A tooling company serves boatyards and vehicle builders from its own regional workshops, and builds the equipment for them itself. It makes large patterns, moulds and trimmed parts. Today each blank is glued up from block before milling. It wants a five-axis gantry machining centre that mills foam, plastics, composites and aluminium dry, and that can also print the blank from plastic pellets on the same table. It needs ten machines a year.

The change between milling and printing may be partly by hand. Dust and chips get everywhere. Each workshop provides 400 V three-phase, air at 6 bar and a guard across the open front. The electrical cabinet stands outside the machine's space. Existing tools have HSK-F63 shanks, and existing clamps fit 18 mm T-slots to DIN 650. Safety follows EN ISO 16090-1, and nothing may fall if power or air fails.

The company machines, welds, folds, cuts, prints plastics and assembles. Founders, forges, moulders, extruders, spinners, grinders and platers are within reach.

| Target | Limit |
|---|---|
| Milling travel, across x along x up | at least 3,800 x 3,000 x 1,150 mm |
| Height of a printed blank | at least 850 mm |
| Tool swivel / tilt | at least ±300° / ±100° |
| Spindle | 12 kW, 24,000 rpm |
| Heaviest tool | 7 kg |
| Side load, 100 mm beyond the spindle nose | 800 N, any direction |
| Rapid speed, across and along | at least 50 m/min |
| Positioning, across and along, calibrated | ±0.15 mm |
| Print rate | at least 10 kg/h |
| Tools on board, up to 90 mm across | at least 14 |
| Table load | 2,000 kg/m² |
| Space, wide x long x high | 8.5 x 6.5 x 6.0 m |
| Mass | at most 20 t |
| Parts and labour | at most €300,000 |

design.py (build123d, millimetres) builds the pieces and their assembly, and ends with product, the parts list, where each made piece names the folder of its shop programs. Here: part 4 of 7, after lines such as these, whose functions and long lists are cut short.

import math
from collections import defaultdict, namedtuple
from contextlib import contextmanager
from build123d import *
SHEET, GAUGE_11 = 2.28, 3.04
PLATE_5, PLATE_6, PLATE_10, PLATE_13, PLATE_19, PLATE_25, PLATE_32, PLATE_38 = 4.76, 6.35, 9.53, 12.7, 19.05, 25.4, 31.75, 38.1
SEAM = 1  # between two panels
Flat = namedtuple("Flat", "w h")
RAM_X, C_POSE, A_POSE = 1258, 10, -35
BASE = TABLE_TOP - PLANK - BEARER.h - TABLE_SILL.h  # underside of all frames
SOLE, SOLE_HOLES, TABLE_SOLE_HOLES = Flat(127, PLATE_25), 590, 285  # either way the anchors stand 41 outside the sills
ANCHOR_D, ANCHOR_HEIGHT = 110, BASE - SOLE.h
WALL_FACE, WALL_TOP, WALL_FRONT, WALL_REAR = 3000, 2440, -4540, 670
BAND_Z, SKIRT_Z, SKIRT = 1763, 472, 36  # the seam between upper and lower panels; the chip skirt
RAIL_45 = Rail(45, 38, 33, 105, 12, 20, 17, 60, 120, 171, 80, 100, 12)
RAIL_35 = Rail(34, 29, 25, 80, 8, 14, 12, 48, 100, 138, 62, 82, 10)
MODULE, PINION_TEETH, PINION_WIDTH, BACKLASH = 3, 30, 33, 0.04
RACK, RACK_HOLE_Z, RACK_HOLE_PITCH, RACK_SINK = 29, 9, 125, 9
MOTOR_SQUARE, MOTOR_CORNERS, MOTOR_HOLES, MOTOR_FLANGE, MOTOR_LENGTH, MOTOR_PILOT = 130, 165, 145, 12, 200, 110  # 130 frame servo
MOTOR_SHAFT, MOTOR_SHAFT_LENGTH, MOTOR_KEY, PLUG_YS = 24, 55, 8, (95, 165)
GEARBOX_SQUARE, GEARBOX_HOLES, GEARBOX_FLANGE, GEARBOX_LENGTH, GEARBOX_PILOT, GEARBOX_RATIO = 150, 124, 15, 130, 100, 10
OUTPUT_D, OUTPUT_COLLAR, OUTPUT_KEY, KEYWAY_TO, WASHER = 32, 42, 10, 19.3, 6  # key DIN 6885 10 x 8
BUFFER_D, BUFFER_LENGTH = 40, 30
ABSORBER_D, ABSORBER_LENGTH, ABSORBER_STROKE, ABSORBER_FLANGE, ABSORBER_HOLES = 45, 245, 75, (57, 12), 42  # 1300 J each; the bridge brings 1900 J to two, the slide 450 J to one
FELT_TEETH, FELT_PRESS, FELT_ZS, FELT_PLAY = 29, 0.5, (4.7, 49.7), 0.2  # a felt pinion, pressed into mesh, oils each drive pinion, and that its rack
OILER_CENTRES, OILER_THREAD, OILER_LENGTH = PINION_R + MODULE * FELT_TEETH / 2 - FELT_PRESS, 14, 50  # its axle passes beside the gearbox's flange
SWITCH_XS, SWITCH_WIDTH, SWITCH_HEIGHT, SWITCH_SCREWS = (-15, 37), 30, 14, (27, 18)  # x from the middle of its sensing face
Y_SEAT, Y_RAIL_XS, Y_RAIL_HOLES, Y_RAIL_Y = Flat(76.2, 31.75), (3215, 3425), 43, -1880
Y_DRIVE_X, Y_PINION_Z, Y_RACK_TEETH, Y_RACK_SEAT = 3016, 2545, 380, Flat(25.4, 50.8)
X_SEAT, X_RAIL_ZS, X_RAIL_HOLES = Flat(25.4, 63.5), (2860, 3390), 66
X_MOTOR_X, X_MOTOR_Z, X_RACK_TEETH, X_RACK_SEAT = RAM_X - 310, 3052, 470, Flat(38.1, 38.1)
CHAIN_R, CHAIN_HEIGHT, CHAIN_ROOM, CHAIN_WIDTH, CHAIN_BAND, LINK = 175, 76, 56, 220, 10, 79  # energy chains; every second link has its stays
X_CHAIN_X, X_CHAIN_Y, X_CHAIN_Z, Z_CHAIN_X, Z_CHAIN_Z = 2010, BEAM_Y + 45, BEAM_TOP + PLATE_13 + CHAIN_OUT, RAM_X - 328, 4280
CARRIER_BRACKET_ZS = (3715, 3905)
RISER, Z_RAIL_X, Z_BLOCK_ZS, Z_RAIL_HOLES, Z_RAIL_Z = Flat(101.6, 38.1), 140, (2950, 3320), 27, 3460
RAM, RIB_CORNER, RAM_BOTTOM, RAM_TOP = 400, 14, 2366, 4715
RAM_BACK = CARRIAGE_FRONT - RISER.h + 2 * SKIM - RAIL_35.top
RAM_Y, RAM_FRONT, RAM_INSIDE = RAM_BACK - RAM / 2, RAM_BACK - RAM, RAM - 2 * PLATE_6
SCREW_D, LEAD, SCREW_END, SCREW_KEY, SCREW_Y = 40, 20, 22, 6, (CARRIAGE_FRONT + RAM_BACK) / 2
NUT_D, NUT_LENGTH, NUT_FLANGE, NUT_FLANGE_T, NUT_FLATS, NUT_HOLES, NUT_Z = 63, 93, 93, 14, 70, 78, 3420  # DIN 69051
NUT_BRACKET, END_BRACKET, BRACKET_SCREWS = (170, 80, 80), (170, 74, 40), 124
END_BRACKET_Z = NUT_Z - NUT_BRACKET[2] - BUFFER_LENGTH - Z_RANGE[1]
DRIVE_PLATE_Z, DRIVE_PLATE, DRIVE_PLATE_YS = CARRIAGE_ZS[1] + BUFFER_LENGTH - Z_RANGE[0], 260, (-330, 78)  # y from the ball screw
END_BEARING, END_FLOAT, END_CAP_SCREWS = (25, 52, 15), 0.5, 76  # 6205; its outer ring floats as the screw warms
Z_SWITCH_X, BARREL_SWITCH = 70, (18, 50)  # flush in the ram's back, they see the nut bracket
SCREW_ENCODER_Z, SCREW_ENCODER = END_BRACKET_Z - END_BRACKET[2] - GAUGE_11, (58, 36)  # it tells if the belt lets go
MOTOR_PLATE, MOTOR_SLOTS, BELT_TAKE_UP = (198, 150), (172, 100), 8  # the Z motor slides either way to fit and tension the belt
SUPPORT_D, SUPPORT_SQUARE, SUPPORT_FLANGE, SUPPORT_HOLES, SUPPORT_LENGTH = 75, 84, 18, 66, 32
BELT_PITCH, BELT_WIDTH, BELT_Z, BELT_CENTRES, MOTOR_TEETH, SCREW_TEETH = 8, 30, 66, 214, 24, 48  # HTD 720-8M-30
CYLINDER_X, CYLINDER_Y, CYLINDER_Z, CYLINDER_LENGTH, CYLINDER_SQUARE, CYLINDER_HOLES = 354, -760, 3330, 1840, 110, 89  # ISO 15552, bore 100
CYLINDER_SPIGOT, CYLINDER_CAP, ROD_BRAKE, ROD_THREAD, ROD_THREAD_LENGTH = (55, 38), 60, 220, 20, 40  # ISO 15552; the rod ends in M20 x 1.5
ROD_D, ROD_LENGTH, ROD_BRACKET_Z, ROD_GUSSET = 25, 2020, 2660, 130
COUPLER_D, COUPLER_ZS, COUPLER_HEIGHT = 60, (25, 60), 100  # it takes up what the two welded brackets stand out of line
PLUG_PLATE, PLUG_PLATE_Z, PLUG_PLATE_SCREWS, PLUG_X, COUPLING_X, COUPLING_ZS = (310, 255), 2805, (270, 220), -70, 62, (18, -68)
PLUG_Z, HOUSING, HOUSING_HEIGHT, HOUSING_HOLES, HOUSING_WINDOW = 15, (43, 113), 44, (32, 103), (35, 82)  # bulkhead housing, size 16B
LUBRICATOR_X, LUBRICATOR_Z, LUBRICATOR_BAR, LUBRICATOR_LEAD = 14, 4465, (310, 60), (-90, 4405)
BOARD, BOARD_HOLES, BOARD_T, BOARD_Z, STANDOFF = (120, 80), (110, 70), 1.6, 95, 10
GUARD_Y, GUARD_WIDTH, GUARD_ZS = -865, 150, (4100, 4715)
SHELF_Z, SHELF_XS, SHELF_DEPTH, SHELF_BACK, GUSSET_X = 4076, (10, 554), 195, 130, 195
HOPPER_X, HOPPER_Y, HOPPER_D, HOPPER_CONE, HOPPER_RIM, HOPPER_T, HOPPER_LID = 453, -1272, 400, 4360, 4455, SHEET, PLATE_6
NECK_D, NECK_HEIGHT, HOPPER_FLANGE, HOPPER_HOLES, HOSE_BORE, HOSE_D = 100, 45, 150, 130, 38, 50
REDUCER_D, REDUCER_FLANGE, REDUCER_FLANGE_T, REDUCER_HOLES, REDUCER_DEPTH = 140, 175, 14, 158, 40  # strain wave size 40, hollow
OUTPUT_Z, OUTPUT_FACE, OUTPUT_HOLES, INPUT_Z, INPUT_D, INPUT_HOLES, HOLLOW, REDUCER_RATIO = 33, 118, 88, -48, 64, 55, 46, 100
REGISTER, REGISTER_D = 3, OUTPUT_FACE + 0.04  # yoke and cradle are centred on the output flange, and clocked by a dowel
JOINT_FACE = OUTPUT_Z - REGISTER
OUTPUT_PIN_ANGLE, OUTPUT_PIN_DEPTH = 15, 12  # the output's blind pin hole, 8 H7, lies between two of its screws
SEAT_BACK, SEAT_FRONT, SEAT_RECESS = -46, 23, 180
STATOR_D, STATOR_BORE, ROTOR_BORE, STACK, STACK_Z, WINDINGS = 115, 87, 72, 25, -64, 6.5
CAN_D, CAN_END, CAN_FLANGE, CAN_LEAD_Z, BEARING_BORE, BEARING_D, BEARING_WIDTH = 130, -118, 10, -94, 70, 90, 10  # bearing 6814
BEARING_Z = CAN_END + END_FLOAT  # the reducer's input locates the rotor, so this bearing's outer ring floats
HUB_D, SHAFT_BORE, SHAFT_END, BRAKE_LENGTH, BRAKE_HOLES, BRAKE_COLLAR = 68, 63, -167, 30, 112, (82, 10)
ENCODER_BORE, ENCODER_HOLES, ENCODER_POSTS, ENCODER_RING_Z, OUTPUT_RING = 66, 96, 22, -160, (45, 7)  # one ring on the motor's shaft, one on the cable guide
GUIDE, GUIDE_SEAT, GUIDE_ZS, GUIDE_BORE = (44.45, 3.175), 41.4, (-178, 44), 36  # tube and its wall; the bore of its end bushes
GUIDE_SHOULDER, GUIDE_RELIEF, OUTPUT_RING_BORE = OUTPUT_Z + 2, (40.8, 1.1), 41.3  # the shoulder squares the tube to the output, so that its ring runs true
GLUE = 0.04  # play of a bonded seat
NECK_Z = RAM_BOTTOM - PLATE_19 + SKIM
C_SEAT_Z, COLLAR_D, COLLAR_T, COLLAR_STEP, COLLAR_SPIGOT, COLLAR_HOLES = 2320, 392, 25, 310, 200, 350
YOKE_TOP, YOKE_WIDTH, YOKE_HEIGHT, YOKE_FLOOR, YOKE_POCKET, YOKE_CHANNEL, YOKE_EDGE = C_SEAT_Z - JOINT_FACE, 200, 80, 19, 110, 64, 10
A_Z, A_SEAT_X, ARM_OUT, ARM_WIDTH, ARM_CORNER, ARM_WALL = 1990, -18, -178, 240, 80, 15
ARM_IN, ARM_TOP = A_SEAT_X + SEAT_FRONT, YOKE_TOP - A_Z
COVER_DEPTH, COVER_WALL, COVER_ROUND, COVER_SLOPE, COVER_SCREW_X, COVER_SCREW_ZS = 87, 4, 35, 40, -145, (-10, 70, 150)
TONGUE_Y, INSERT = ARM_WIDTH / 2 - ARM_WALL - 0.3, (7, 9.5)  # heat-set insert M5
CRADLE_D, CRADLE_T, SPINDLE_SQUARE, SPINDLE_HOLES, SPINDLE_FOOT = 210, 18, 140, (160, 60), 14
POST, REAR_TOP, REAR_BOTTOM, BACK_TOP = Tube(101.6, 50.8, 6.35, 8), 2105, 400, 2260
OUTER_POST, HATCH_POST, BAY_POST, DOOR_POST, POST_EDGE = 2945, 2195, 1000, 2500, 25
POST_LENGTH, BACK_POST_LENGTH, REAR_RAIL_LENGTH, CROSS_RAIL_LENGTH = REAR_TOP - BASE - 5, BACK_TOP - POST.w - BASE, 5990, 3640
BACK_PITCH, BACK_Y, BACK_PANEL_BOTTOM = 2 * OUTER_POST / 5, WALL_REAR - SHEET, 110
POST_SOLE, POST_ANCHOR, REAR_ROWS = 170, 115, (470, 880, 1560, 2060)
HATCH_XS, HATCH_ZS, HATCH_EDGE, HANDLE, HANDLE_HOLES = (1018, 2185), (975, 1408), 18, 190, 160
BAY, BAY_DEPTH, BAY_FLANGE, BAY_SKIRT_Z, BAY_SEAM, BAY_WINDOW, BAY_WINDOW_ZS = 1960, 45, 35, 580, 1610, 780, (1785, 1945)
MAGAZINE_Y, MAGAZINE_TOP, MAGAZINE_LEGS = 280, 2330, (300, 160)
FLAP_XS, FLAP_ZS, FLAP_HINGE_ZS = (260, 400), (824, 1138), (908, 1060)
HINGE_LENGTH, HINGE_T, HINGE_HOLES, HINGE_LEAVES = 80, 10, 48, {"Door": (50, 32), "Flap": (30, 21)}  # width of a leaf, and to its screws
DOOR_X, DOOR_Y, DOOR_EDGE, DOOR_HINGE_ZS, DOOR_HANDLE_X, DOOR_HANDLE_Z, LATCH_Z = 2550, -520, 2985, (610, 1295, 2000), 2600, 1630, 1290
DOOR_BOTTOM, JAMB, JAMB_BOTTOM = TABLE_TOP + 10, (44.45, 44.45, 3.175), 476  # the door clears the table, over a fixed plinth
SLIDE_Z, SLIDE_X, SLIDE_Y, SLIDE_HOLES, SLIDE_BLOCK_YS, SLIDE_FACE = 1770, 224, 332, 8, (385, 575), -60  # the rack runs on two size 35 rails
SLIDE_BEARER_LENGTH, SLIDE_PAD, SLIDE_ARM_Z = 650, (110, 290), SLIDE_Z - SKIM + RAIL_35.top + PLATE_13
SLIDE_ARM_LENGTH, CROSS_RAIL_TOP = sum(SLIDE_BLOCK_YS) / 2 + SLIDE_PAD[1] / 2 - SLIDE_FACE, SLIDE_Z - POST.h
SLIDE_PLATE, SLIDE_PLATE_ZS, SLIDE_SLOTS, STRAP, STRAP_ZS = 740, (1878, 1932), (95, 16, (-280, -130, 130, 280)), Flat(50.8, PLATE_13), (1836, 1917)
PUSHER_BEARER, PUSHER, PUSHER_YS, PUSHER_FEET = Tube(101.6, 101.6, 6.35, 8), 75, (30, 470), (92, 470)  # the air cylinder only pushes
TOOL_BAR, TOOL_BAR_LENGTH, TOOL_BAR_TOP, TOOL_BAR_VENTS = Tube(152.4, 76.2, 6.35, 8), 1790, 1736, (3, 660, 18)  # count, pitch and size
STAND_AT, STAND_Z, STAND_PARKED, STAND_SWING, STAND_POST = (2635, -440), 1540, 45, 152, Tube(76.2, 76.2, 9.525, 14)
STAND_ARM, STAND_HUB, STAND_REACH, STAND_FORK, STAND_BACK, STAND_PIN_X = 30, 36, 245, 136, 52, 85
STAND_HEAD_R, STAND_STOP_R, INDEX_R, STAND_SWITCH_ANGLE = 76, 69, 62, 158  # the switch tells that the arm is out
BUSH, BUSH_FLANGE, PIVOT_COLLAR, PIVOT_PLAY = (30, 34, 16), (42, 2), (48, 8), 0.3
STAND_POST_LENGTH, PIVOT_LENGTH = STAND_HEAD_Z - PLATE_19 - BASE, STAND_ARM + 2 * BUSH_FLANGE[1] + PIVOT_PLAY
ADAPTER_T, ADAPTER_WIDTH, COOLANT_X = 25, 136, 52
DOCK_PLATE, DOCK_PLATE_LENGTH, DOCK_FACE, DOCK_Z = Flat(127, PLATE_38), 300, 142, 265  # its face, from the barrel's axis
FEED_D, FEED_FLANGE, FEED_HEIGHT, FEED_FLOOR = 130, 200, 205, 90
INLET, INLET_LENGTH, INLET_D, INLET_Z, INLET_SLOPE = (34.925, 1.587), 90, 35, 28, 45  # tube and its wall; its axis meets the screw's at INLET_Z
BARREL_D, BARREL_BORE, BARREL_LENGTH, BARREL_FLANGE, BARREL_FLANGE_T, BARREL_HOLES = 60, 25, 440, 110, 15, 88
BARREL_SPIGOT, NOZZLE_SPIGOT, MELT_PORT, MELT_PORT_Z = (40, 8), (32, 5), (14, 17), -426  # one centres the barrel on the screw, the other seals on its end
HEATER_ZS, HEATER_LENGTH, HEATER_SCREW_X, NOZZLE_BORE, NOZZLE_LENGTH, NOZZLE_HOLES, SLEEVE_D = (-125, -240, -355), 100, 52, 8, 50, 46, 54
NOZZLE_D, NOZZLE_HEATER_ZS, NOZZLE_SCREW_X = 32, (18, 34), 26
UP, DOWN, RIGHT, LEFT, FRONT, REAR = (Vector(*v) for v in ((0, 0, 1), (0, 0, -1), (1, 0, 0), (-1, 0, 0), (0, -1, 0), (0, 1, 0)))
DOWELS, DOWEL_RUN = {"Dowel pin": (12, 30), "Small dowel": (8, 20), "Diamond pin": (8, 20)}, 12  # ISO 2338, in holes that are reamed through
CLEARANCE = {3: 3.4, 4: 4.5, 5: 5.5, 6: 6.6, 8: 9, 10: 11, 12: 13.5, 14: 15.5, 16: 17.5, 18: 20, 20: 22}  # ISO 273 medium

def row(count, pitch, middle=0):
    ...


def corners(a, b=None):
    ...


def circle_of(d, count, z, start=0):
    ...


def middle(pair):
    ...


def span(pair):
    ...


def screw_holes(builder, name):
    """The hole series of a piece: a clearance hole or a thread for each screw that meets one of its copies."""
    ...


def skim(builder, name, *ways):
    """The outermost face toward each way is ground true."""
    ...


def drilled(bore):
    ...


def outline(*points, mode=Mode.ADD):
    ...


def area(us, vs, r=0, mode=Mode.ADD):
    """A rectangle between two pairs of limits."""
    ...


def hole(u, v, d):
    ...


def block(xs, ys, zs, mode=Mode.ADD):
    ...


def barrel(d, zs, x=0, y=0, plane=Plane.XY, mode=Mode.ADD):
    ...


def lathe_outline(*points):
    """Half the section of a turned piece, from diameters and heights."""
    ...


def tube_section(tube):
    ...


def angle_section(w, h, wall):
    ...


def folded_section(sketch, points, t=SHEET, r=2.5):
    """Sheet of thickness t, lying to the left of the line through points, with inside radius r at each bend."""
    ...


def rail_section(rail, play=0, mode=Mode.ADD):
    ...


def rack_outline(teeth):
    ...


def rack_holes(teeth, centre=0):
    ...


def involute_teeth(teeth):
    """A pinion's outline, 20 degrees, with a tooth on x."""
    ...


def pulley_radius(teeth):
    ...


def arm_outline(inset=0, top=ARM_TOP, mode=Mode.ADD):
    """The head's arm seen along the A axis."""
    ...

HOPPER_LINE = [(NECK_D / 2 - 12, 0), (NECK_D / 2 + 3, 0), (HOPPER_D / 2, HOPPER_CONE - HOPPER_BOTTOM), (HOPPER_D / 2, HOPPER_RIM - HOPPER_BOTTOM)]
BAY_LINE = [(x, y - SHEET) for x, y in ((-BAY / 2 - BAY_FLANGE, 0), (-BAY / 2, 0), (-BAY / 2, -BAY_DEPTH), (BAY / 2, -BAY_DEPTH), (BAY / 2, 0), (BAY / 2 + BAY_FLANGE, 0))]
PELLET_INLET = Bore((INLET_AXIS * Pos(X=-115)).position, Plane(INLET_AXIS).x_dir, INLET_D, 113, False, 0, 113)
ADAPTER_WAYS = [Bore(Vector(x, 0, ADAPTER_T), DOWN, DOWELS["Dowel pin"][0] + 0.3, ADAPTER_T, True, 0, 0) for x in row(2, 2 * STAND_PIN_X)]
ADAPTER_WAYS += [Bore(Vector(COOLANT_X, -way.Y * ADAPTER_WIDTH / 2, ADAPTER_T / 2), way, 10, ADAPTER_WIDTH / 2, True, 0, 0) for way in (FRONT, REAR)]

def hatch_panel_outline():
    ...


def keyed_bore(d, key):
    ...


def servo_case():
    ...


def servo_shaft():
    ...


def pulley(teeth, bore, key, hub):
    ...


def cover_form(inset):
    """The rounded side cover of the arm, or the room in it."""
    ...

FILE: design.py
def make_ram_lid():
    with BuildPart() as part:
        with BuildSketch():
            RectangleRounded(RAM, RAM, 4)
            area(row(2, DRIVE_PLATE), (0, SCREW_Y + DRIVE_PLATE_YS[1] - RAM_Y))
        extrude(amount=PLATE_25 / 2, both=True)
        screw_holes(part, "Ram lid")
    return part.part


def make_belt_guard():
    with BuildPart() as part:
        half, depth = DRIVE_PLATE / 2 + SHEET, SCREW_Y + DRIVE_PLATE_YS[1] - RAM_BACK + 6
        with BuildSketch() as section:
            folded_section(section, [(half, 2), (half, depth), (-half, depth), (-half, 2)])
        extrude(amount=RAM_TOP + PLATE_25 - DRIVE_PLATE_Z)
        screw_holes(part, "Belt guard")
    return part.part


def make_z_drive_plate():
    with BuildPart() as part:
        with BuildSketch():
            area(row(2, DRIVE_PLATE), DRIVE_PLATE_YS)
            Circle(SUPPORT_D / 2, mode=Mode.SUBTRACT)
            area(row(2, MOTOR_SQUARE + 6), (2 * DRIVE_PLATE_YS[0], MOTOR_SQUARE / 2 + BELT_TAKE_UP + 2 - BELT_CENTRES), 15, Mode.SUBTRACT)  # the motor lifts out through this fork
        extrude(amount=PLATE_25)
        screw_holes(part, "Z drive plate")
    return part.part


def make_z_motor_plate():
    with BuildPart() as part:
        with BuildSketch():
            RectangleRounded(*MOTOR_PLATE, 6)
            Circle(MOTOR_PILOT / 2 + 0.15, mode=Mode.SUBTRACT)
            with Locations(corners(*MOTOR_SLOTS)):
                SlotCenterToCenter(2 * BELT_TAKE_UP, CLEARANCE[10], rotation=90, mode=Mode.SUBTRACT)
        extrude(amount=PLATE_10 / 2, both=True)
        screw_holes(part, "Z motor plate")
    return part.part


def make_bearing_cap():
    with BuildPart() as part:
        with BuildSketch():
            RectangleRounded(END_CAP_SCREWS + 18, 60, 8)
            Circle(22, mode=Mode.SUBTRACT)
        extrude(amount=GAUGE_11 / 2, both=True)
        screw_holes(part, "Bearing cap")
    return part.part


def make_end_bracket():
    with BuildPart() as part:
        with BuildSketch():
            area(row(2, END_BRACKET[0]), (RAM_BACK - SCREW_Y, END_BRACKET[1] + RAM_BACK - SCREW_Y))
            Circle(22, mode=Mode.SUBTRACT)
        extrude(amount=-END_BRACKET[2])
        barrel(END_BEARING[1], (-END_BRACKET[2], END_BEARING[2] + 2 * END_FLOAT - END_BRACKET[2]), mode=Mode.SUBTRACT)
        screw_holes(part, "End bracket")
    return part.part


def make_carrier_bracket():
    with BuildPart() as part:
        with BuildSketch():
            area((Z_CHAIN_X - CHAIN_WIDTH / 2 - 8 - RAM_X + RAM / 2, 0), row(2, span(CARRIER_BRACKET_ZS)))
        extrude(amount=PLATE_13 / 2, both=True)
        screw_holes(part, "Carrier bracket")
    return part.part


def make_side_guard():
    with BuildPart() as part:
        with BuildSketch() as section:
            folded_section(section, [(GUARD_WIDTH, 0), (0, 0), (0, -55)])
        extrude(amount=span(GUARD_ZS) / 2, both=True)
        screw_holes(part, "Side guard")
    return part.part


def make_plug_plate():
    with BuildPart() as part:
        with BuildSketch():
            RectangleRounded(*PLUG_PLATE, 6)
            area(row(2, HOUSING_WINDOW[0], PLUG_X), row(2, HOUSING_WINDOW[1], PLUG_Z), 3, Mode.SUBTRACT)
        extrude(amount=PLATE_6 / 2, both=True)
        screw_holes(part, "Plug plate")
    return part.part


def make_lubricator_bar():
    with BuildPart() as part:
        with BuildSketch():
            RectangleRounded(*LUBRICATOR_BAR, 5)
        extrude(amount=PLATE_10 / 2, both=True)
        screw_holes(part, "Lubricator bar")
    return part.part


def make_shelf_back():
    with BuildPart() as part:
        with BuildSketch():
            outline((SHELF_XS[0], 0), (SHELF_XS[0], -SHELF_BACK), (RAM / 2 + 15, -SHELF_BACK), (HOPPER_X, -10), (HOPPER_X, 0))
        extrude(amount=PLATE_13 / 2, both=True)
        screw_holes(part, "Shelf back")
    return part.part


def make_shelf():
    with BuildPart() as part:
        with BuildSketch():
            outline((SHELF_XS[0], 0), (SHELF_XS[0], -PLATE_13), (GUSSET_X - 10, -SHELF_DEPTH), (SHELF_XS[1], -SHELF_DEPTH), (SHELF_XS[1], 0))
            hole(HOPPER_X, HOPPER_Y - RAM_FRONT, NECK_D + 2)
        extrude(amount=PLATE_13 / 2, both=True)
        screw_holes(part, "Shelf")
    return part.part


def make_shelf_gusset():
    with BuildPart() as part:
        with BuildSketch():
            outline((0, 0), (PLATE_13 + 5 - SHELF_DEPTH, 0), (PLATE_13 + 5 - SHELF_DEPTH, -10), (-10, 5 - SHELF_BACK), (0, 5 - SHELF_BACK))
        extrude(amount=PLATE_13 / 2, both=True)
    return part.part


def make_hopper_outlet():
    with BuildPart() as part:
        with BuildSketch(Plane.XZ):
            lathe_outline((NECK_D - 6, NECK_HEIGHT), (NECK_D, NECK_HEIGHT), (NECK_D, 10), (HOPPER_FLANGE, 10), (HOPPER_FLANGE, 0), (NECK_D, 0), (NECK_D, -20), (HOSE_BORE + 8, -80), (HOSE_BORE, -80), (HOSE_BORE, -118), (HOSE_BORE - 2, -120), (HOSE_BORE - 4, -120), (HOSE_BORE - 4, -76), (NECK_D - 6, -14))
        revolve(axis=Axis.Z)
        screw_holes(part, "Hopper outlet")
    return part.part


def make_hopper():
    with BuildPart() as part:
        with BuildSketch(Plane.XZ) as section:
            folded_section(section, HOPPER_LINE, HOPPER_T, 6)
        revolve(axis=Axis.Z)
        screw_holes(part, "Hopper")
    return part.part


def make_hopper_lid():
    with BuildPart() as part:
        with BuildSketch():
            Circle(HOPPER_D / 2 + 10)
            Circle(70, mode=Mode.SUBTRACT)
        extrude(amount=HOPPER_LID / 2, both=True)
        screw_holes(part, "Hopper lid")
    return part.part


def make_distribution_board():
    with BuildPart() as part:
        with BuildSketch():
            Rectangle(*BOARD)
            with GridLocations(*BOARD_HOLES, 2, 2):
                Circle(1.6, mode=Mode.SUBTRACT)
        extrude(amount=BOARD_T)
    return part.part


# ================================================================ head
def make_collar():
    with BuildPart() as part:
        face = C_SEAT_Z - NECK_Z
        with BuildSketch(Plane.XZ):
            lathe_outline((REDUCER_D, -1), (REDUCER_D + 2, 0), (SEAT_RECESS, 0), (SEAT_RECESS, SEAT_FRONT), (COLLAR_STEP - 6, SEAT_FRONT), (COLLAR_STEP, SEAT_FRONT - 3), (COLLAR_STEP, face + COLLAR_T), (COLLAR_D - 4, face + COLLAR_T), (COLLAR_D, face + COLLAR_T - 2), (COLLAR_D, face), (COLLAR_SPIGOT, face), (COLLAR_SPIGOT, SEAT_BACK + 1), (COLLAR_SPIGOT - 2, SEAT_BACK), (REDUCER_D + 2, SEAT_BACK), (REDUCER_D, SEAT_BACK + 1))
        revolve(axis=Axis.Z)
        screw_holes(part, "Collar")
    return part.part


def make_motor_can():
    with BuildPart() as part:
        nose, shoulder, floor, seat = SEAT_BACK + 5, STACK_Z - STACK, CAN_END + 18, BEARING_Z + BEARING_WIDTH + END_FLOAT
        with BuildSketch(Plane.XZ):
            lathe_outline((STATOR_D + 2, nose), (REDUCER_D - 2, nose), (REDUCER_D - 0.1, nose - 1), (REDUCER_D - 0.1, SEAT_BACK), (REDUCER_FLANGE, SEAT_BACK), (REDUCER_FLANGE, SEAT_BACK - CAN_FLANGE), (CAN_D, SEAT_BACK - CAN_FLANGE), (CAN_D, CAN_END + 1), (CAN_D - 2, CAN_END), (BEARING_D + 1, CAN_END), (BEARING_D, CAN_END + 0.5), (BEARING_D, seat), (BEARING_D - 5, seat), (BEARING_D - 5, floor), (STATOR_D - 4, floor), (STATOR_D - 4, shoulder), (STATOR_D + GLUE, shoulder), (STATOR_D + GLUE, nose - 1))
        revolve(axis=Axis.Z)
        screw_holes(part, "Motor can")
    return part.part


def make_rotor_shaft():
    with BuildPart() as part:
        nose, seat, journal, hub = INPUT_Z + 3, ROTOR_BORE - GLUE, BEARING_BORE - GLUE / 2, HUB_D - GLUE
        with BuildSketch(Plane.XZ):
            lathe_outline((INPUT_D + 0.04, nose), (ROTOR_BORE + 6, nose), (ROTOR_BORE + 6, STACK_Z), (seat, STACK_Z), (seat, BEARING_Z + BEARING_WIDTH), (journal, BEARING_Z + BEARING_WIDTH), (journal, BEARING_Z + 1), (hub, BEARING_Z), (hub, ENCODER_RING_Z), (ENCODER_BORE - GLUE, ENCODER_RING_Z), (ENCODER_BORE - GLUE, SHAFT_END + 0.5), (ENCODER_BORE - 1, SHAFT_END), (SHAFT_BORE, SHAFT_END), (SHAFT_BORE, INPUT_Z - 6), (HOLLOW, INPUT_Z - 6), (HOLLOW, INPUT_Z), (INPUT_D + 0.04, INPUT_Z))
        revolve(axis=Axis.Z)
        screw_holes(part, "Rotor shaft")
    return part.part


def make_cable_guide():
    with BuildPart() as part:
        (tail, nose), bore, spigot, seat = GUIDE_ZS, GUIDE[0] - 2 * GUIDE[1], GUIDE_SEAT - GLUE, OUTPUT_RING_BORE - GLUE
        ring, neck = tail + OUTPUT_RING[1], GUIDE_SHOULDER + GUIDE_RELIEF[1]
        with BuildSketch(Plane.XZ):
            lathe_outline((bore, tail), (seat - 1, tail), (seat, tail + 0.5), (seat, ring), (GUIDE[0], ring), (GUIDE[0], GUIDE_SHOULDER), (GUIDE_RELIEF[0], GUIDE_SHOULDER), (GUIDE_RELIEF[0], neck), (spigot, neck), (spigot, nose - 0.5), (spigot - 1, nose), (bore, nose))
        revolve(axis=Axis.Z)
    return part.part


def make_yoke():
    with BuildPart() as part:
        half = YOKE_WIDTH / 2 - 0.05
        with BuildSketch():
            area((ARM_OUT, 0), (-half, half))
            Circle(half)
        extrude(amount=-YOKE_HEIGHT)
        fillet(part.edges().group_by(Axis.Z)[0].filter_by(lambda e: e.center().X > ARM_OUT + 1), YOKE_EDGE)
        with BuildSketch(Plane.XY.offset(-YOKE_FLOOR)):  # cable way
            Circle(YOKE_POCKET / 2)
            area((ARM_OUT, 0), row(2, YOKE_CHANNEL))
        extrude(amount=-YOKE_HEIGHT, mode=Mode.SUBTRACT)
        barrel(GUIDE_SEAT, (-YOKE_FLOOR, 0), mode=Mode.SUBTRACT)
        barrel(REGISTER_D, (-REGISTER, 0), mode=Mode.SUBTRACT)
        barrel(INPUT_D, (JOINT_FACE - GUIDE_SHOULDER, 0), mode=Mode.SUBTRACT)
        screw_holes(part, "Yoke")
    return part.part


def make_yoke_cover():
    with BuildPart() as part:
        with BuildSketch():
            Circle(YOKE_WIDTH / 2 - YOKE_EDGE - 2)
            area((-YOKE_WIDTH, ARM_IN + 1), row(2, YOKE_WIDTH), mode=Mode.SUBTRACT)
        extrude(amount=SHEET / 2, both=True)
        screw_holes(part, "Yoke cover")
    return part.part


def make_arm():
    with BuildPart() as part:
        with BuildSketch(Plane.YZ.offset(ARM_OUT)):
            arm_outline()
            area(row(2, YOKE_WIDTH), (ARM_TOP - YOKE_HEIGHT, ARM_TOP + YOKE_HEIGHT), YOKE_EDGE, Mode.SUBTRACT)
            Circle(REDUCER_D / 2, mode=Mode.SUBTRACT)
        extrude(amount=ARM_IN - ARM_OUT)
        with BuildSketch(Plane.YZ.offset(ARM_OUT)) as pocket:
            arm_outline(ARM_WALL, ARM_TOP - YOKE_HEIGHT - ARM_WALL)
            fillet(pocket.vertices().group_by(Axis.Y)[-1], 20)
        extrude(amount=A_SEAT_X + SEAT_BACK - ARM_OUT, mode=Mode.SUBTRACT)
        barrel(SEAT_RECESS, (A_SEAT_X, ARM_IN), plane=Plane.YZ, mode=Mode.SUBTRACT)
        screw_holes(part, "Arm")
    return part.part


def make_arm_cover():
    with BuildPart() as part:
        for inset, mode in ((0, Mode.ADD), (COVER_WALL, Mode.SUBTRACT)):
            add(cover_form(inset), mode=mode)
        for side in (-1, 1):  # tongues inside the arm take the screws
            for z in COVER_SCREW_ZS:
                block((side * (TONGUE_Y - 12), side * TONGUE_Y), row(2, 24, z), (-12, COVER_SCREW_X - ARM_OUT + 12))
                block((side * (TONGUE_Y - 12), side * (ARM_WIDTH / 2 - 2)), row(2, 24, z), (-12, 0))
                barrel(INSERT[0], (side * (TONGUE_Y - 12), side * TONGUE_Y), z, COVER_SCREW_X - ARM_OUT, Plane.YZ, Mode.SUBTRACT)
    return part.part


def make_cradle():
    with BuildPart() as part:
        top = JOINT_FACE + CRADLE_T
        with BuildSketch(Plane.XZ):
            lathe_outline((INPUT_D, OUTPUT_Z), (REGISTER_D, OUTPUT_Z), (REGISTER_D, JOINT_FACE + 0.5), (REGISTER_D + 1, JOINT_FACE), (CRADLE_D - 2, JOINT_FACE), (CRADLE_D, JOINT_FACE + 1), (CRADLE_D, top - 2), (CRADLE_D - 4, top), (GUIDE_SEAT, top), (GUIDE_SEAT, GUIDE_SHOULDER), (INPUT_D, GUIDE_SHOULDER))
        revolve(axis=Axis.Z)
        screw_holes(part, "Cradle")
    return part.part


# ================================================================ rear wall
def make_post_sole():
    with BuildPart() as part:
        with BuildSketch(Plane.YZ):
            Rectangle(*Flat(POST.w, SOLE.h))
        extrude(amount=POST_SOLE / 2, both=True)
        screw_holes(part, "Post sole")
    return part.part


def make_rear_post():
    with BuildPart() as part:
        with BuildSketch(Plane.YZ):
            tube_section(POST)
        extrude(amount=POST_LENGTH / 2, both=True)
        screw_holes(part, "Rear post")
    return part.part


def make_door_post():
    with BuildPart() as part:
        with BuildSketch(Plane.YZ):
            tube_section(POST)
        extrude(amount=POST_LENGTH / 2, both=True)
        screw_holes(part, "Door post")
    return part.part


def make_rack_post():
    with BuildPart() as part:
        with BuildSketch(Plane.YZ):
            tube_section(POST)
        extrude(amount=(CROSS_RAIL_TOP - BASE) / 2, both=True)
    return part.part


def make_back_post():
    with BuildPart() as part:
        with BuildSketch(Plane.YZ):
            tube_section(POST)
        extrude(amount=BACK_POST_LENGTH / 2, both=True)
        screw_holes(part, "Back post")
    return part.part


def make_rear_rail():
    with BuildPart() as part:
        with BuildSketch(Plane.YZ):
            tube_section(POST)
        extrude(amount=REAR_RAIL_LENGTH / 2, both=True)
    return part.part


def make_back_rail():
    with BuildPart() as part:
        with BuildSketch(Plane.YZ):
            tube_section(POST)
        extrude(amount=REAR_RAIL_LENGTH / 2, both=True)
        screw_holes(part, "Back rail")
    return part.part


def make_cross_rail():
    with BuildPart() as part:
        with BuildSketch(Plane.YZ):
            tube_section(POST)
        extrude(amount=CROSS_RAIL_LENGTH / 2, both=True)
    return part.part


def make_slide_bearer():
    with BuildPart() as part:
        with BuildSketch(Plane.YZ):
            tube_section(POST)
        extrude(amount=SLIDE_BEARER_LENGTH / 2, both=True)
        skim(part, "Slide bearer", UP)
        screw_holes(part, "Slide bearer")
    return part.part


def make_cylinder_bearer():
    with BuildPart() as part:
        with BuildSketch(Plane.YZ):
            tube_section(PUSHER_BEARER)
        extrude(amount=SLIDE_BEARER_LENGTH / 2, both=True)
        screw_holes(part, "Cylinder bearer")
    return part.part


def make_back_panel():
    with BuildPart() as part:
        with BuildSketch():
            area(row(2, BACK_PITCH - SEAM), (0, BACK_TOP - BACK_PANEL_BOTTOM))
        extrude(amount=SHEET / 2, both=True)
        screw_holes(part, "Back panel")
    return part.part


def make_magazine_hood():
    with BuildPart() as part:
        depth = WALL_REAR + SHEET - MAGAZINE_Y
        with BuildSketch(Plane.YZ) as section:
            folded_section(section, [(depth, -MAGAZINE_LEGS[1]), (depth, 0), (0, 0), (0, -MAGAZINE_LEGS[0])])
        extrude(amount=BAY / 2, both=True)
        screw_holes(part, "Magazine hood")
    return part.part


def make_left_rear_panel():
    with BuildPart() as part:
        with BuildSketch():
            area(row(2, WALL_FACE - HATCH_POST - 4 * SEAM), (0, REAR_TOP - REAR_BOTTOM))
        extrude(amount=SHEET / 2, both=True)
        screw_holes(part, "Left rear panel")
    return part.part


def make_right_rear_panel():
    with BuildPart() as part:
        with BuildSketch():
            area(row(2, WALL_FACE - HATCH_POST - 4 * SEAM), (0, REAR_TOP - REAR_BOTTOM))
        extrude(amount=SHEET / 2, both=True)
        screw_holes(part, "Right rear panel")
    return part.part


def make_left_hatch_panel():
    with BuildPart() as part:
        with BuildSketch():
            hatch_panel_outline()
        extrude(amount=SHEET / 2, both=True)
        screw_holes(part, "Left hatch panel")
    return part.part


def make_right_hatch_panel():
    with BuildPart() as part:
        with BuildSketch():
            hatch_panel_outline()
        extrude(amount=SHEET / 2, both=True)
        screw_holes(part, "Right hatch panel")
    return part.part


def make_hatch():
    with BuildPart() as part:
        with BuildSketch():
            RectangleRounded(span(HATCH_XS), span(HATCH_ZS), 5)
        extrude(amount=PLATE_10 / 2, both=True)
        screw_holes(part, "Hatch")
    return part.part


def make_lower_bay_panel():
    with BuildPart() as part:
        with BuildSketch() as section:
            folded_section(section, BAY_LINE)
        extrude(amount=BAY_SKIRT_Z + 8 - BAY_SEAM)
        face, knee = -BAY_DEPTH - SHEET, BAY_SKIRT_Z - BAY_SEAM
        with BuildSketch(Plane.YZ) as section:  # chip skirt
            folded_section(section, [(face, knee + 20), (face, knee), (face - SKIRT, knee - SKIRT - 4)])
        extrude(amount=BAY / 2 - 6, both=True)
        block(FLAP_XS, (face, face + SHEET), [z - BAY_SEAM for z in FLAP_ZS], Mode.SUBTRACT)
        screw_holes(part, "Lower bay panel")
    return part.part


def make_upper_bay_panel():
    with BuildPart() as part:
        with BuildSketch(Plane.XY.offset(SEAM)) as section:
            folded_section(section, BAY_LINE)
        extrude(amount=REAR_TOP - BAY_SEAM - SEAM)
        block(row(2, BAY_WINDOW), (-BAY_DEPTH - SHEET, 0), [z - BAY_SEAM for z in BAY_WINDOW_ZS], Mode.SUBTRACT)
        screw_holes(part, "Upper bay panel")
    return part.part


def make_flap_frame():
    with BuildPart() as part:
        with BuildSketch():
            area((-span(FLAP_XS) / 2 - 20, span(FLAP_XS) / 2 + 55), row(2, span(FLAP_ZS) + 40), 5)
            RectangleRounded(span(FLAP_XS) - 20, span(FLAP_ZS) - 20, 5, mode=Mode.SUBTRACT)
        extrude(amount=PLATE_6 / 2, both=True)
        screw_holes(part, "Flap frame")
    return part.part


def make_flap():
    with BuildPart() as part:
        with BuildSketch():
            RectangleRounded(span(FLAP_XS) - 4, span(FLAP_ZS) - 4, 3)
        extrude(amount=SHEET / 2, both=True)
        screw_holes(part, "Flap")
    return part.part


def make_tool_bar():
    with BuildPart() as part:
        with BuildSketch(Plane.YZ):
            tube_section(TOOL_BAR)
        extrude(amount=TOOL_BAR_LENGTH / 2, both=True)
        screw_holes(part, "Tool bar")
    return part.part


def make_tool_bar_cap():
    with BuildPart() as part:
        with BuildSketch():
            RectangleRounded(TOOL_BAR.w, TOOL_BAR.h, TOOL_BAR.r)
        extrude(amount=GAUGE_11 / 2, both=True)
    return part.part


def make_rack_hanger():
    with BuildPart() as part:
        with BuildSketch():
            under, top = SLIDE_ARM_Z + 6 - TOOL_BAR_TOP, SLIDE_PLATE_ZS[0] - 2 - TOOL_BAR_TOP
            outline((-2, 0), (-2, 65), (100, under), (100, top), (-35, top), (-70, 10), (-70, 0))
        extrude(amount=PLATE_19 / 2, both=True)
    return part.part


def make_slide_arm():
    with BuildPart() as part:
        with BuildSketch(Plane.YZ):
            tube_section(POST)
        extrude(amount=SLIDE_ARM_LENGTH / 2, both=True)
    return part.part


def make_slide_pad():
    with BuildPart() as part:
        with BuildSketch():
            RectangleRounded(*SLIDE_PAD, 5)
        extrude(amount=PLATE_13 / 2, both=True)
        screw_holes(part, "Slide pad")
    return part.part


def make_slide_plate():
    with BuildPart() as part:
        with BuildSketch():
            RectangleRounded(SLIDE_PLATE, span(SLIDE_PLATE_ZS), 4)
            with Locations([(x, 0) for x in SLIDE_SLOTS[2]]):
                SlotOverall(*SLIDE_SLOTS[:2], mode=Mode.SUBTRACT)
        extrude(amount=PLATE_13 / 2, both=True)
        screw_holes(part, "Slide plate")
    return part.part


def make_slide_strap():
    with BuildPart() as part:
        with BuildSketch(Plane.YZ):
            Rectangle(*STRAP)
        extrude(amount=span(STRAP_ZS) / 2, both=True)
        screw_holes(part, "Slide strap")
    return part.part


def make_door():
    with BuildPart() as part:
        with BuildSketch() as section:
            folded_section(section, [(0, -DOOR_Y - HINGE_T - 2), (0, 0), (DOOR_EDGE - DOOR_X, 0)])
        extrude(amount=REAR_TOP - DOOR_BOTTOM)
        screw_holes(part, "Door")
    return part.part


def make_door_jamb():
    with BuildPart() as part:
        with BuildSketch(Plane.YZ):
            angle_section(*JAMB)
        extrude(amount=(REAR_TOP - JAMB_BOTTOM) / 2, both=True)
        screw_holes(part, "Door jamb")
    return part.part


def make_door_plinth():  # the door ends above the table
    with BuildPart() as part:
        with BuildSketch():
            area((DOOR_X, DOOR_EDGE), (0, DOOR_BOTTOM - JAMB_BOTTOM - 3))
        extrude(amount=SHEET / 2, both=True)
        screw_holes(part, "Door plinth")
    return part.part


# ================================================================ extruder
def make_stand_post():
    with BuildPart() as part:
        with BuildSketch(Plane.YZ):
            tube_section(STAND_POST)
        extrude(amount=STAND_POST_LENGTH / 2, both=True)
    return part.part


def make_stand_head():
    with BuildPart() as part:
        with BuildSketch():
            Circle(STAND_HEAD_R)
            far, half = 2 * STAND_HEAD_R, DOWELS["Dowel pin"][0] / 2
            swung = [tuple(Vector(u, v).rotate(Axis.Z, STAND_SWING))[:2] for u, v in ((far, -far), (far, half), (0, half))]
            outline((0, -half), (far, -half), (far, far), *swung, mode=Mode.SUBTRACT)  # the stop pin's way
            Circle(STAND_STOP_R - half - 1)
        extrude(amount=PLATE_19 / 2, both=True)
        screw_holes(part, "Stand head")
    return part.part


def make_stand_arm():
    with BuildPart() as part:
        tail, tip, back, front = -INDEX_R - 16, STAND_REACH + STAND_PIN_X + 25, -STAND_FORK / 2 - STAND_BACK, 45
        with BuildSketch() as plan:
            outline((tail, -STAND_HUB), (50, -STAND_HUB), (STAND_REACH - 55, back), (tip, back), (tip, front), (100, front), (50, STAND_HUB), (tail, STAND_HUB))
            fillet(plan.vertices(), 15)
            hole(STAND_REACH, 0, STAND_FORK)
            area(row(2, STAND_FORK, STAND_REACH), (0, front), mode=Mode.SUBTRACT)
            Circle(BUSH[1] / 2, mode=Mode.SUBTRACT)
        extrude(amount=-STAND_ARM)
        screw_holes(part, "Stand arm")
    return part.part


def make_stand_pivot():
    with BuildPart() as part:
        journal, top = BUSH[0] - 0.04, PIVOT_LENGTH + PIVOT_COLLAR[1]
        with BuildSketch(Plane.XZ):
            lathe_outline((CLEARANCE[16], 0), (journal - 2, 0), (journal, 1), (journal, PIVOT_LENGTH), (PIVOT_COLLAR[0], PIVOT_LENGTH), (PIVOT_COLLAR[0], top - 1), (PIVOT_COLLAR[0] - 2, top), (CLEARANCE[16], top))
        revolve(axis=Axis.Z)
    return part.part


def make_extruder_adapter():
    with BuildPart() as part:
        with BuildSketch():
            area((-STAND_PIN_X - 20, DOCK_FACE), row(2, ADAPTER_WIDTH), 4)
            Circle(BARREL_SPIGOT[0] / 2 + 0.25, mode=Mode.SUBTRACT)
        extrude(amount=ADAPTER_T)
        screw_holes(part, "Extruder adapter")
        add([drilled(bore) for bore in ADAPTER_WAYS], mode=Mode.SUBTRACT)  # coolant keeps the barrel's heat from the pellets and the gearbox
    return part.part


def make_dock_plate():
    with BuildPart() as part:
        with BuildSketch(Plane.YZ):
            Rectangle(*DOCK_PLATE)
        extrude(amount=DOCK_PLATE_LENGTH / 2, both=True)
        screw_holes(part, "Dock plate")
    return part.part


def make_inlet_tube():
    with BuildPart() as part:
        with BuildSketch(Plane.YZ):
            Circle(INLET[0] / 2)
            Circle(INLET[0] / 2 - INLET[1], mode=Mode.SUBTRACT)
        extrude(amount=INLET_LENGTH / 2, both=True)
    return part.part

def make_feed_housing():
    with BuildPart() as part:
        under, seat, step_z = FEED_HEIGHT - 20, FEED_HEIGHT - 14, FEED_FLOOR + 3
        with BuildSketch(Plane.XZ):
            lathe_outline((BARREL_BORE + 1, BARREL_SPIGOT[1] + 0.2), (BARREL_SPIGOT[0], BARREL_SPIGOT[1] + 0.2), (BARREL_SPIGOT[0], 0.5), (BARREL_SPIGOT[0] + 1, 0), (FEED_D - 2, 0), (FEED_D, 1), (FEED_D, under), (FEED_FLANGE, under), (FEED_FLANGE, FEED_HEIGHT), (GEARBOX_PILOT + 2, FEED_HEIGHT), (GEARBOX_PILOT, FEED_HEIGHT - 1), (GEARBOX_PILOT, seat), (SLEEVE_D + 10, seat), (SLEEVE_D + 10, step_z), (50, step_z), (50, FEED_FLOOR), (BARREL_BORE + 1, FEED_FLOOR))
        revolve(axis=Axis.Z)
        add(drilled(PELLET_INLET), mode=Mode.SUBTRACT)
        screw_holes(part, "Feed housing")
    return part.part


def make_coupling_sleeve():
    with BuildPart() as part:
        with BuildSketch():
            Circle(SLEEVE_D / 2)
            Circle(OUTPUT_D / 2, mode=Mode.SUBTRACT)
            area((0, KEYWAY_TO), row(2, OUTPUT_KEY), mode=Mode.SUBTRACT)  # DIN 6885
        extrude(amount=2 * PINION_WIDTH)
        screw_holes(part, "Coupling sleeve")
    return part.part


def make_nozzle():
    with BuildPart() as part:
        with BuildSketch(Plane.XZ):
            lathe_outline((BARREL_BORE, -NOZZLE_SPIGOT[1]), (NOZZLE_SPIGOT[0] - 0.04, -NOZZLE_SPIGOT[1]), (NOZZLE_SPIGOT[0] - 0.04, 0.2), (BARREL_D, 0.2), (BARREL_D, 10), (NOZZLE_D, 10), (NOZZLE_D, NOZZLE_LENGTH - 15), (NOZZLE_BORE + 6, NOZZLE_LENGTH), (NOZZLE_BORE, NOZZLE_LENGTH), (NOZZLE_BORE, 15))
        revolve(axis=Axis.Z)
        screw_holes(part, "Nozzle")
    return part.part


# ================================================================ bought: guides and drives
def make_levelling_anchor():
    with BuildPart() as part:
        barrel(ANCHOR_D, (0, 20))
        barrel(ANCHOR_D - 30, (20, ANCHOR_HEIGHT))
        screw_holes(part, "Levelling anchor")
    return part.part


def make_y_rail():
    with BuildPart() as part:
        with BuildSketch(Plane.YZ):
            rail_section(RAIL_45)
        extrude(amount=Y_RAIL_HOLES * RAIL_45.pitch / 2, both=True)
        with Locations([(x, 0, RAIL_45.h) for x in row(Y_RAIL_HOLES, RAIL_45.pitch)]):
            CounterBoreHole(CLEARANCE[RAIL_45.screw] / 2, RAIL_45.head / 2, RAIL_45.sink)
    return part.part


def make_x_rail():
    with BuildPart() as part:
        with BuildSketch(Plane.YZ):
            rail_section(RAIL_35)
        extrude(amount=X_RAIL_HOLES * RAIL_35.pitch / 2, both=True)
        with Locations([(x, 0, RAIL_35.h) for x in row(X_RAIL_HOLES, RAIL_35.pitch)]):
            CounterBoreHole(CLEARANCE[RAIL_35.screw] / 2, RAIL_35.head / 2, RAIL_35.sink)
    return part.part


def make_z_rail():
    with BuildPart() as part:
        with BuildSketch(Plane.YZ):
            rail_section(RAIL_35)
        extrude(amount=Z_RAIL_HOLES * RAIL_35.pitch / 2, both=True)
        with Locations([(x, 0, RAIL_35.h) for x in row(Z_RAIL_HOLES, RAIL_35.pitch)]):
            CounterBoreHole(CLEARANCE[RAIL_35.screw] / 2, RAIL_35.head / 2, RAIL_35.sink)
    return part.part


def make_rack_rail():
    with BuildPart() as part:
        with BuildSketch(Plane.YZ):
            rail_section(RAIL_35)
        extrude(amount=SLIDE_HOLES * RAIL_35.pitch / 2, both=True)
        with Locations([(x, 0, RAIL_35.h) for x in row(SLIDE_HOLES, RAIL_35.pitch)]):
            CounterBoreHole(CLEARANCE[RAIL_35.screw] / 2, RAIL_35.head / 2, RAIL_35.sink)
    return part.part


def make_y_runner_block():
    with BuildPart() as part:
        block(row(2, RAIL_45.block_l - 32), row(2, RAIL_45.block_w), (RAIL_45.top - 20, RAIL_45.top))
        block(row(2, RAIL_45.block_l), row(2, 2 * RAIL_45.w), (8, RAIL_45.top - 2))
        with BuildSketch(Plane.YZ):
            rail_section(RAIL_45, 0.05)
        extrude(amount=RAIL_45.block_l, both=True, mode=Mode.SUBTRACT)
        screw_holes(part, "Y runner block")
    return part.part


def make_runner_block():
    with BuildPart() as part:
        block(row(2, RAIL_35.block_l - 32), row(2, RAIL_35.block_w), (RAIL_35.top - 20, RAIL_35.top))
        block(row(2, RAIL_35.block_l), row(2, 2 * RAIL_35.w), (8, RAIL_35.top - 2))
        with BuildSketch(Plane.YZ):
            rail_section(RAIL_35, 0.05)
        extrude(amount=RAIL_35.block_l, both=True, mode=Mode.SUBTRACT)
        screw_holes(part, "Runner block")
    return part.part


def make_y_rack():
    with BuildPart() as part:
        with BuildSketch(Plane.XZ):
            rack_outline(Y_RACK_TEETH)
        extrude(amount=RACK / 2, both=True)
        with Locations([Plane((x, RACK / 2, RACK_HOLE_Z), z_dir=REAR) for x in rack_holes(Y_RACK_TEETH)]):
            CounterBoreHole(CLEARANCE[8] / 2, 7, RACK_SINK)
    return part.part


def make_x_rack():
    with BuildPart() as part:
        with BuildSketch(Plane.XZ):
            rack_outline(X_RACK_TEETH)
        extrude(amount=RACK / 2, both=True)
        with Locations([Plane((x, RACK / 2, RACK_HOLE_Z), z_dir=REAR) for x in rack_holes(X_RACK_TEETH)]):
            CounterBoreHole(CLEARANCE[8] / 2, 7, RACK_SINK)
    return part.part


def make_pinion():
    with BuildPart() as part:
        with BuildSketch():
            involute_teeth(PINION_TEETH)
            Circle(OUTPUT_D / 2, mode=Mode.SUBTRACT)
            area((0, KEYWAY_TO), row(2, OUTPUT_KEY), mode=Mode.SUBTRACT)  # DIN 6885
        extrude(amount=PINION_WIDTH)
    return part.part


def make_felt_pinion_axle():
    with BuildPart() as part:
        barrel(OILER_THREAD, (-OILER_LENGTH, 0))
        barrel(24, (0, FELT_ZS[0] - FELT_PLAY))
        barrel(12, (0, FELT_ZS[1] + FELT_PLAY))
        barrel(18, (FELT_ZS[1] + FELT_PLAY, FELT_ZS[1] + 2))
        barrel(4, (-OILER_LENGTH, middle(FELT_ZS) + 2), mode=Mode.SUBTRACT)
        barrel(2, row(2, OILER_THREAD), y=middle(FELT_ZS), plane=Plane.XZ, mode=Mode.SUBTRACT)  # lets the oil out into the felt
    return part.part


def make_felt_pinion():  # the drive pinion turns it on its axle
    with BuildPart() as part:
        with BuildSketch(Plane.XY.offset(FELT_ZS[0])):
            involute_teeth(FELT_TEETH)
        extrude(amount=span(FELT_ZS))
        barrel(12.1, FELT_ZS, mode=Mode.SUBTRACT)
    return part.part


def make_buffer():
    with BuildPart() as part:
        barrel(BUFFER_D, (0, BUFFER_LENGTH))
        fillet(part.edges().sort_by(Axis.Z)[-1], 4)
        barrel(8, (-20, 0))
    return part.part


def make_shock_absorber():  # with its rod out
    with BuildPart() as part:
        button = ABSORBER_LENGTH - 12
        block(row(2, ABSORBER_FLANGE[0]), row(2, ABSORBER_FLANGE[0]), (0, ABSORBER_FLANGE[1]))
        barrel(ABSORBER_D, (0, button - ABSORBER_STROKE))
        barrel(14, (0, button))
        barrel(35, (button, ABSORBER_LENGTH))
        screw_holes(part, "Shock absorber")
    return part.part


def make_limit_switch():
    with BuildPart() as part:
        block(SWITCH_XS, row(2, SWITCH_WIDTH), (0, SWITCH_HEIGHT))
        with Locations([(SWITCH_SCREWS[0], y, SWITCH_HEIGHT) for y in row(2, SWITCH_SCREWS[1])]):
            CounterBoreHole(CLEARANCE[4] / 2, 3.75, 4.5)
    return part.part


def make_barrel_switch():
    with BuildPart() as part:
        barrel(BARREL_SWITCH[0], (-BARREL_SWITCH[1], 0))
        barrel(12, (-BARREL_SWITCH[1] - 10, 0))  # plug
    return part.part


def make_servo_motor():
    with BuildPart() as part:
        add(servo_case())
        screw_holes(part, "Servo motor")
    return part.part


def make_servo_rotor():
    with BuildPart() as part:
        add(servo_shaft())
    return part.part


def make_z_servo_motor():
    with BuildPart() as part:
        add(servo_case())
        screw_holes(part, "Z servo motor")
    return part.part


def make_z_servo_rotor():
    with BuildPart() as part:
        add(servo_shaft())
    return part.part


def make_gearbox_housing():
    with BuildPart() as part:
        for square, across, zs in ((GEARBOX_SQUARE, 204, (-GEARBOX_FLANGE, 0)), (MOTOR_SQUARE, 158, (-GEARBOX_LENGTH, 30 - GEARBOX_LENGTH))):
            with BuildSketch(Plane.XY.offset(zs[0])):
                RectangleRounded(square, square, 8)
                Circle(across / 2, mode=Mode.INTERSECT)
            extrude(amount=span(zs))
        barrel(MOTOR_SQUARE - 4, (-GEARBOX_LENGTH, 0))
        barrel(GEARBOX_PILOT - 0.04, (0, 12))
        barrel(MOTOR_PILOT, (-GEARBOX_LENGTH, 5 - GEARBOX_LENGTH), mode=Mode.SUBTRACT)
        barrel(46.2, (-GEARBOX_LENGTH, 12), mode=Mode.SUBTRACT)
        barrel(80.2, (-70.1, -29.9), mode=Mode.SUBTRACT)
        screw_holes(part, "Gearbox housing")
    return part.part


def make_gearbox_input():
    with BuildPart() as part:
        barrel(46, (8 - GEARBOX_LENGTH, -70.3))
        with BuildSketch(Plane.XY.offset(-GEARBOX_LENGTH)):
            keyed_bore(MOTOR_SHAFT, MOTOR_KEY)
        extrude(amount=MOTOR_SHAFT_LENGTH + 0.1, mode=Mode.SUBTRACT)
    return part.part


def make_gearbox_output():
    with BuildPart() as part:
        end = OUTPUT_COLLAR + PINION_WIDTH - 0.5
        barrel(80, (-70, -30))
        barrel(46, (-30, 12))
        barrel(42, (12, OUTPUT_COLLAR))
        barrel(OUTPUT_D - 0.02, (OUTPUT_COLLAR, end))
        block((0, KEYWAY_TO - 0.3), row(2, OUTPUT_KEY - 0.02), (OUTPUT_COLLAR + 2, end - 2))
        screw_holes(part, "Gearbox output")
    return part.part


def make_ball_screw():
    with BuildPart() as part:
        bottom = END_BRACKET_Z - END_BRACKET[2] + END_FLOAT - DRIVE_PLATE_Z
        barrel(SCREW_D, (bottom + 15, -SUPPORT_FLANGE))
        barrel(25.01, (bottom - 3, bottom + 15))
        barrel(30, (-SUPPORT_FLANGE, BELT_Z - BELT_WIDTH / 2 - 3))
        barrel(SCREW_END, (0, BELT_Z + 34))
        block((0, SCREW_END / 2 + 2.5), row(2, SCREW_KEY - 0.02), (BELT_Z - 14, BELT_Z + 30))
    return part.part


def make_ball_nut():
    with BuildPart() as part:
        with BuildSketch():
            Circle(NUT_FLANGE / 2)
            Rectangle(NUT_FLANGE, NUT_FLATS, mode=Mode.INTERSECT)
        extrude(amount=NUT_FLANGE_T)
        barrel(NUT_D - 0.04, (NUT_FLANGE_T - NUT_LENGTH, 0))
        barrel(SCREW_D, (-NUT_LENGTH, NUT_FLANGE_T), mode=Mode.SUBTRACT)
        screw_holes(part, "Ball nut")
    return part.part


def make_screw_support():
    with BuildPart() as part:
        block(row(2, SUPPORT_SQUARE), row(2, SUPPORT_SQUARE), (-SUPPORT_FLANGE, 0))
        barrel(SUPPORT_D - 0.04, (0, SUPPORT_LENGTH - 1))
        barrel(44.2, (-SUPPORT_FLANGE, SUPPORT_LENGTH), mode=Mode.SUBTRACT)
        barrel(52.2, (-8.05, 22.05), mode=Mode.SUBTRACT)
        screw_holes(part, "Screw support")
    return part.part


def make_screw_support_sleeve():
    with BuildPart() as part:
        barrel(44, (-SUPPORT_FLANGE, SUPPORT_LENGTH))
        barrel(52, (-8, 22))
        barrel(30.02, (-SUPPORT_FLANGE, SUPPORT_LENGTH), mode=Mode.SUBTRACT)
    return part.part


def make_lock_nut():
    with BuildPart() as part:
        barrel(45, (0, 14))
        barrel(30, (0, 14), mode=Mode.SUBTRACT)
        with PolarLocations(22.5, 4):
            Box(4, 5, 28, mode=Mode.SUBTRACT)
    return part.part


def make_end_bearing_outer_ring():
    with BuildPart() as part:
        barrel(51.98, (0, 15))
        barrel(38.1, (0, 15), mode=Mode.SUBTRACT)
    return part.part


def make_end_bearing_inner_ring():
    with BuildPart() as part:
        barrel(38, (0, 15))
        barrel(25, (0, 15), mode=Mode.SUBTRACT)
    return part.part


def make_screw_encoder():  # it reads a magnet in the screw's end, which isn't drawn
    with BuildPart() as part:
        block(row(2, END_CAP_SCREWS + 14), row(2, SCREW_ENCODER[0]), (-4, 0))
        barrel(SCREW_ENCODER[0], (-SCREW_ENCODER[1], 0))
        barrel(28, (-3, 0), mode=Mode.SUBTRACT)
        screw_holes(part, "Screw encoder")
    return part.part


def make_screw_pulley():
    with BuildPart() as part:
        add(pulley(SCREW_TEETH, SCREW_END, SCREW_KEY, (BELT_WIDTH / 2, 34)))
        screw_holes(part, "Screw pulley")
    return part.part


def make_motor_pulley():
    with BuildPart() as part:
        add(pulley(MOTOR_TEETH, MOTOR_SHAFT, MOTOR_KEY, (-34, 0)))
        screw_holes(part, "Motor pulley")
    return part.part


def make_timing_belt():
    with BuildPart() as part:
        with BuildSketch():
            for grow, mode in ((2.4, Mode.ADD), (0.02, Mode.SUBTRACT)):
                big, small = pulley_radius(SCREW_TEETH) + grow, pulley_radius(MOTOR_TEETH) + grow
                lean = math.asin((big - small) / BELT_CENTRES)
                x, y = math.cos(lean), -math.sin(lean)
                with BuildLine():
                    ThreePointArc((big * x, big * y), (0, big), (-big * x, big * y))
                    Line((-big * x, big * y), (-small * x, small * y - BELT_CENTRES))
                    ThreePointArc((-small * x, small * y - BELT_CENTRES), (0, -small - BELT_CENTRES), (small * x, small * y - BELT_CENTRES))
                    Line((small * x, small * y - BELT_CENTRES), (big * x, big * y))
                make_face(mode=mode)
        extrude(amount=BELT_WIDTH / 2, both=True)
    return part.part


def make_balance_cylinder():  # its rod brake holds the ram without belt, motor or air
    with BuildPart() as part:
        top = CYLINDER_LENGTH - CYLINDER_CAP
        with BuildSketch():
            RectangleRounded(CYLINDER_SQUARE - 2, CYLINDER_SQUARE - 2, 18)
        extrude(amount=top)
        for z in (0, top):
            block(row(2, CYLINDER_SQUARE), row(2, CYLINDER_SQUARE), (z, z + CYLINDER_CAP))
        barrel(CYLINDER_SPIGOT[0] - 0.1, (-CYLINDER_SPIGOT[1], 0))
        barrel(24, (-CYLINDER_SQUARE / 2 - 50, -CYLINDER_SQUARE / 2), 0, top + CYLINDER_CAP / 2, Plane.YZ)  # breather
        barrel(100, (ROD_BRAKE + CYLINDER_CAP, top), mode=Mode.SUBTRACT)  # the brake lies below the bore
        barrel(ROD_D + 0.1, (-CYLINDER_SPIGOT[1], top), mode=Mode.SUBTRACT)
        screw_holes(part, "Balance cylinder")
    return part.part


def make_balance_rod():
    with BuildPart() as part:
        barrel(ROD_THREAD, (-ROD_THREAD_LENGTH, 0))
        barrel(ROD_D, (0, ROD_LENGTH))
        barrel(99.8, (ROD_LENGTH, ROD_LENGTH + 40))
    return part.part


def make_rod_coupler():  # its sliding ball isn't drawn
    with BuildPart() as part:
        with BuildSketch():
            RegularPolygon(16, 6, major_radius=False)
        extrude(amount=COUPLER_HEIGHT)
        barrel(COUPLER_D, COUPLER_ZS)
        barrel(ROD_THREAD, (-ROD_THREAD_LENGTH, 0))
        barrel(ROD_THREAD, (COUPLER_HEIGHT - ROD_THREAD_LENGTH - 4, COUPLER_HEIGHT), mode=Mode.SUBTRACT)
    return part.part


def make_rod_nut():
    with BuildPart() as part:
        with BuildSketch():
            RegularPolygon(15, 6, major_radius=False)
            Circle(ROD_THREAD / 2, mode=Mode.SUBTRACT)
        extrude(amount=-16)
    return part.part


def make_regulator():
    with BuildPart() as part:
        block(row(2, 70), (-72, 40), (0, 4))
        block(row(2, 66), (-40, 50), (4, 94))
        barrel(62, (-85, -50), 0, 55, Plane.XZ)
        barrel(46, (-150, -85), 0, 55, Plane.XZ)  # knob
        fillet(part.edges().sort_by(Axis.Y)[-1], 6)
        barrel(50, (-58, -33), 5, 58, Plane.YZ)  # gauge
        screw_holes(part, "Regulator")
    return part.part


def make_brake_valve():
    with BuildPart() as part:
        block(row(2, 44), row(2, 60), (0, 25))
        block(row(2, 30), (30, 62), (0, 25))  # solenoid
        screw_holes(part, "Brake valve")
    return part.part


def make_oil_distributor():
    with BuildPart() as part:
        block(row(2, 44), row(2, 50), (0, 25))
        screw_holes(part, "Oil distributor")
    return part.part


def make_reducer_housing():
    with BuildPart() as part:
        barrel(REDUCER_D - 0.1, (-REDUCER_DEPTH, JOINT_FACE - 1))
        chamfer(part.edges().filter_by(GeomType.CIRCLE), 0.8)
        barrel(REDUCER_FLANGE, (0, REDUCER_FLANGE_T))
        barrel(OUTPUT_FACE + 0.2, (2, OUTPUT_Z), mode=Mode.SUBTRACT)
        barrel(INPUT_HOLES + 0.2, (-REDUCER_DEPTH, OUTPUT_Z), mode=Mode.SUBTRACT)
        screw_holes(part, "Reducer housing")
    return part.part


def make_reducer_input():
    with BuildPart() as part:
        barrel(INPUT_HOLES, (INPUT_Z, OUTPUT_Z + 1))
        barrel(INPUT_D, (INPUT_Z, -REDUCER_DEPTH - 0.2))
        barrel(HOLLOW, (INPUT_Z, OUTPUT_Z + 1), mode=Mode.SUBTRACT)
        screw_holes(part, "Reducer input")
    return part.part


def make_reducer_output():
    with BuildPart() as part:
        barrel(OUTPUT_FACE, (2.1, OUTPUT_Z))
        barrel(INPUT_HOLES + 0.4, (0, OUTPUT_Z), mode=Mode.SUBTRACT)
        x, y, _ = circle_of(OUTPUT_HOLES, 1, 0, OUTPUT_PIN_ANGLE)[0]
        barrel(DOWELS["Diamond pin"][0], (OUTPUT_Z - OUTPUT_PIN_DEPTH, OUTPUT_Z), x, y, mode=Mode.SUBTRACT)
        screw_holes(part, "Reducer output")
    return part.part


def make_frameless_stator():
    with BuildPart() as part:
        barrel(STATOR_D, (-STACK, 0))
        barrel(STATOR_D - 6, (-STACK - WINDINGS, WINDINGS))
        barrel(STATOR_BORE, (-STACK - WINDINGS, WINDINGS), mode=Mode.SUBTRACT)
    return part.part


def make_frameless_rotor():
    with BuildPart() as part:
        barrel(STATOR_BORE - 1.2, (-STACK, 0))
        barrel(ROTOR_BORE, (-STACK, 0), mode=Mode.SUBTRACT)
    return part.part
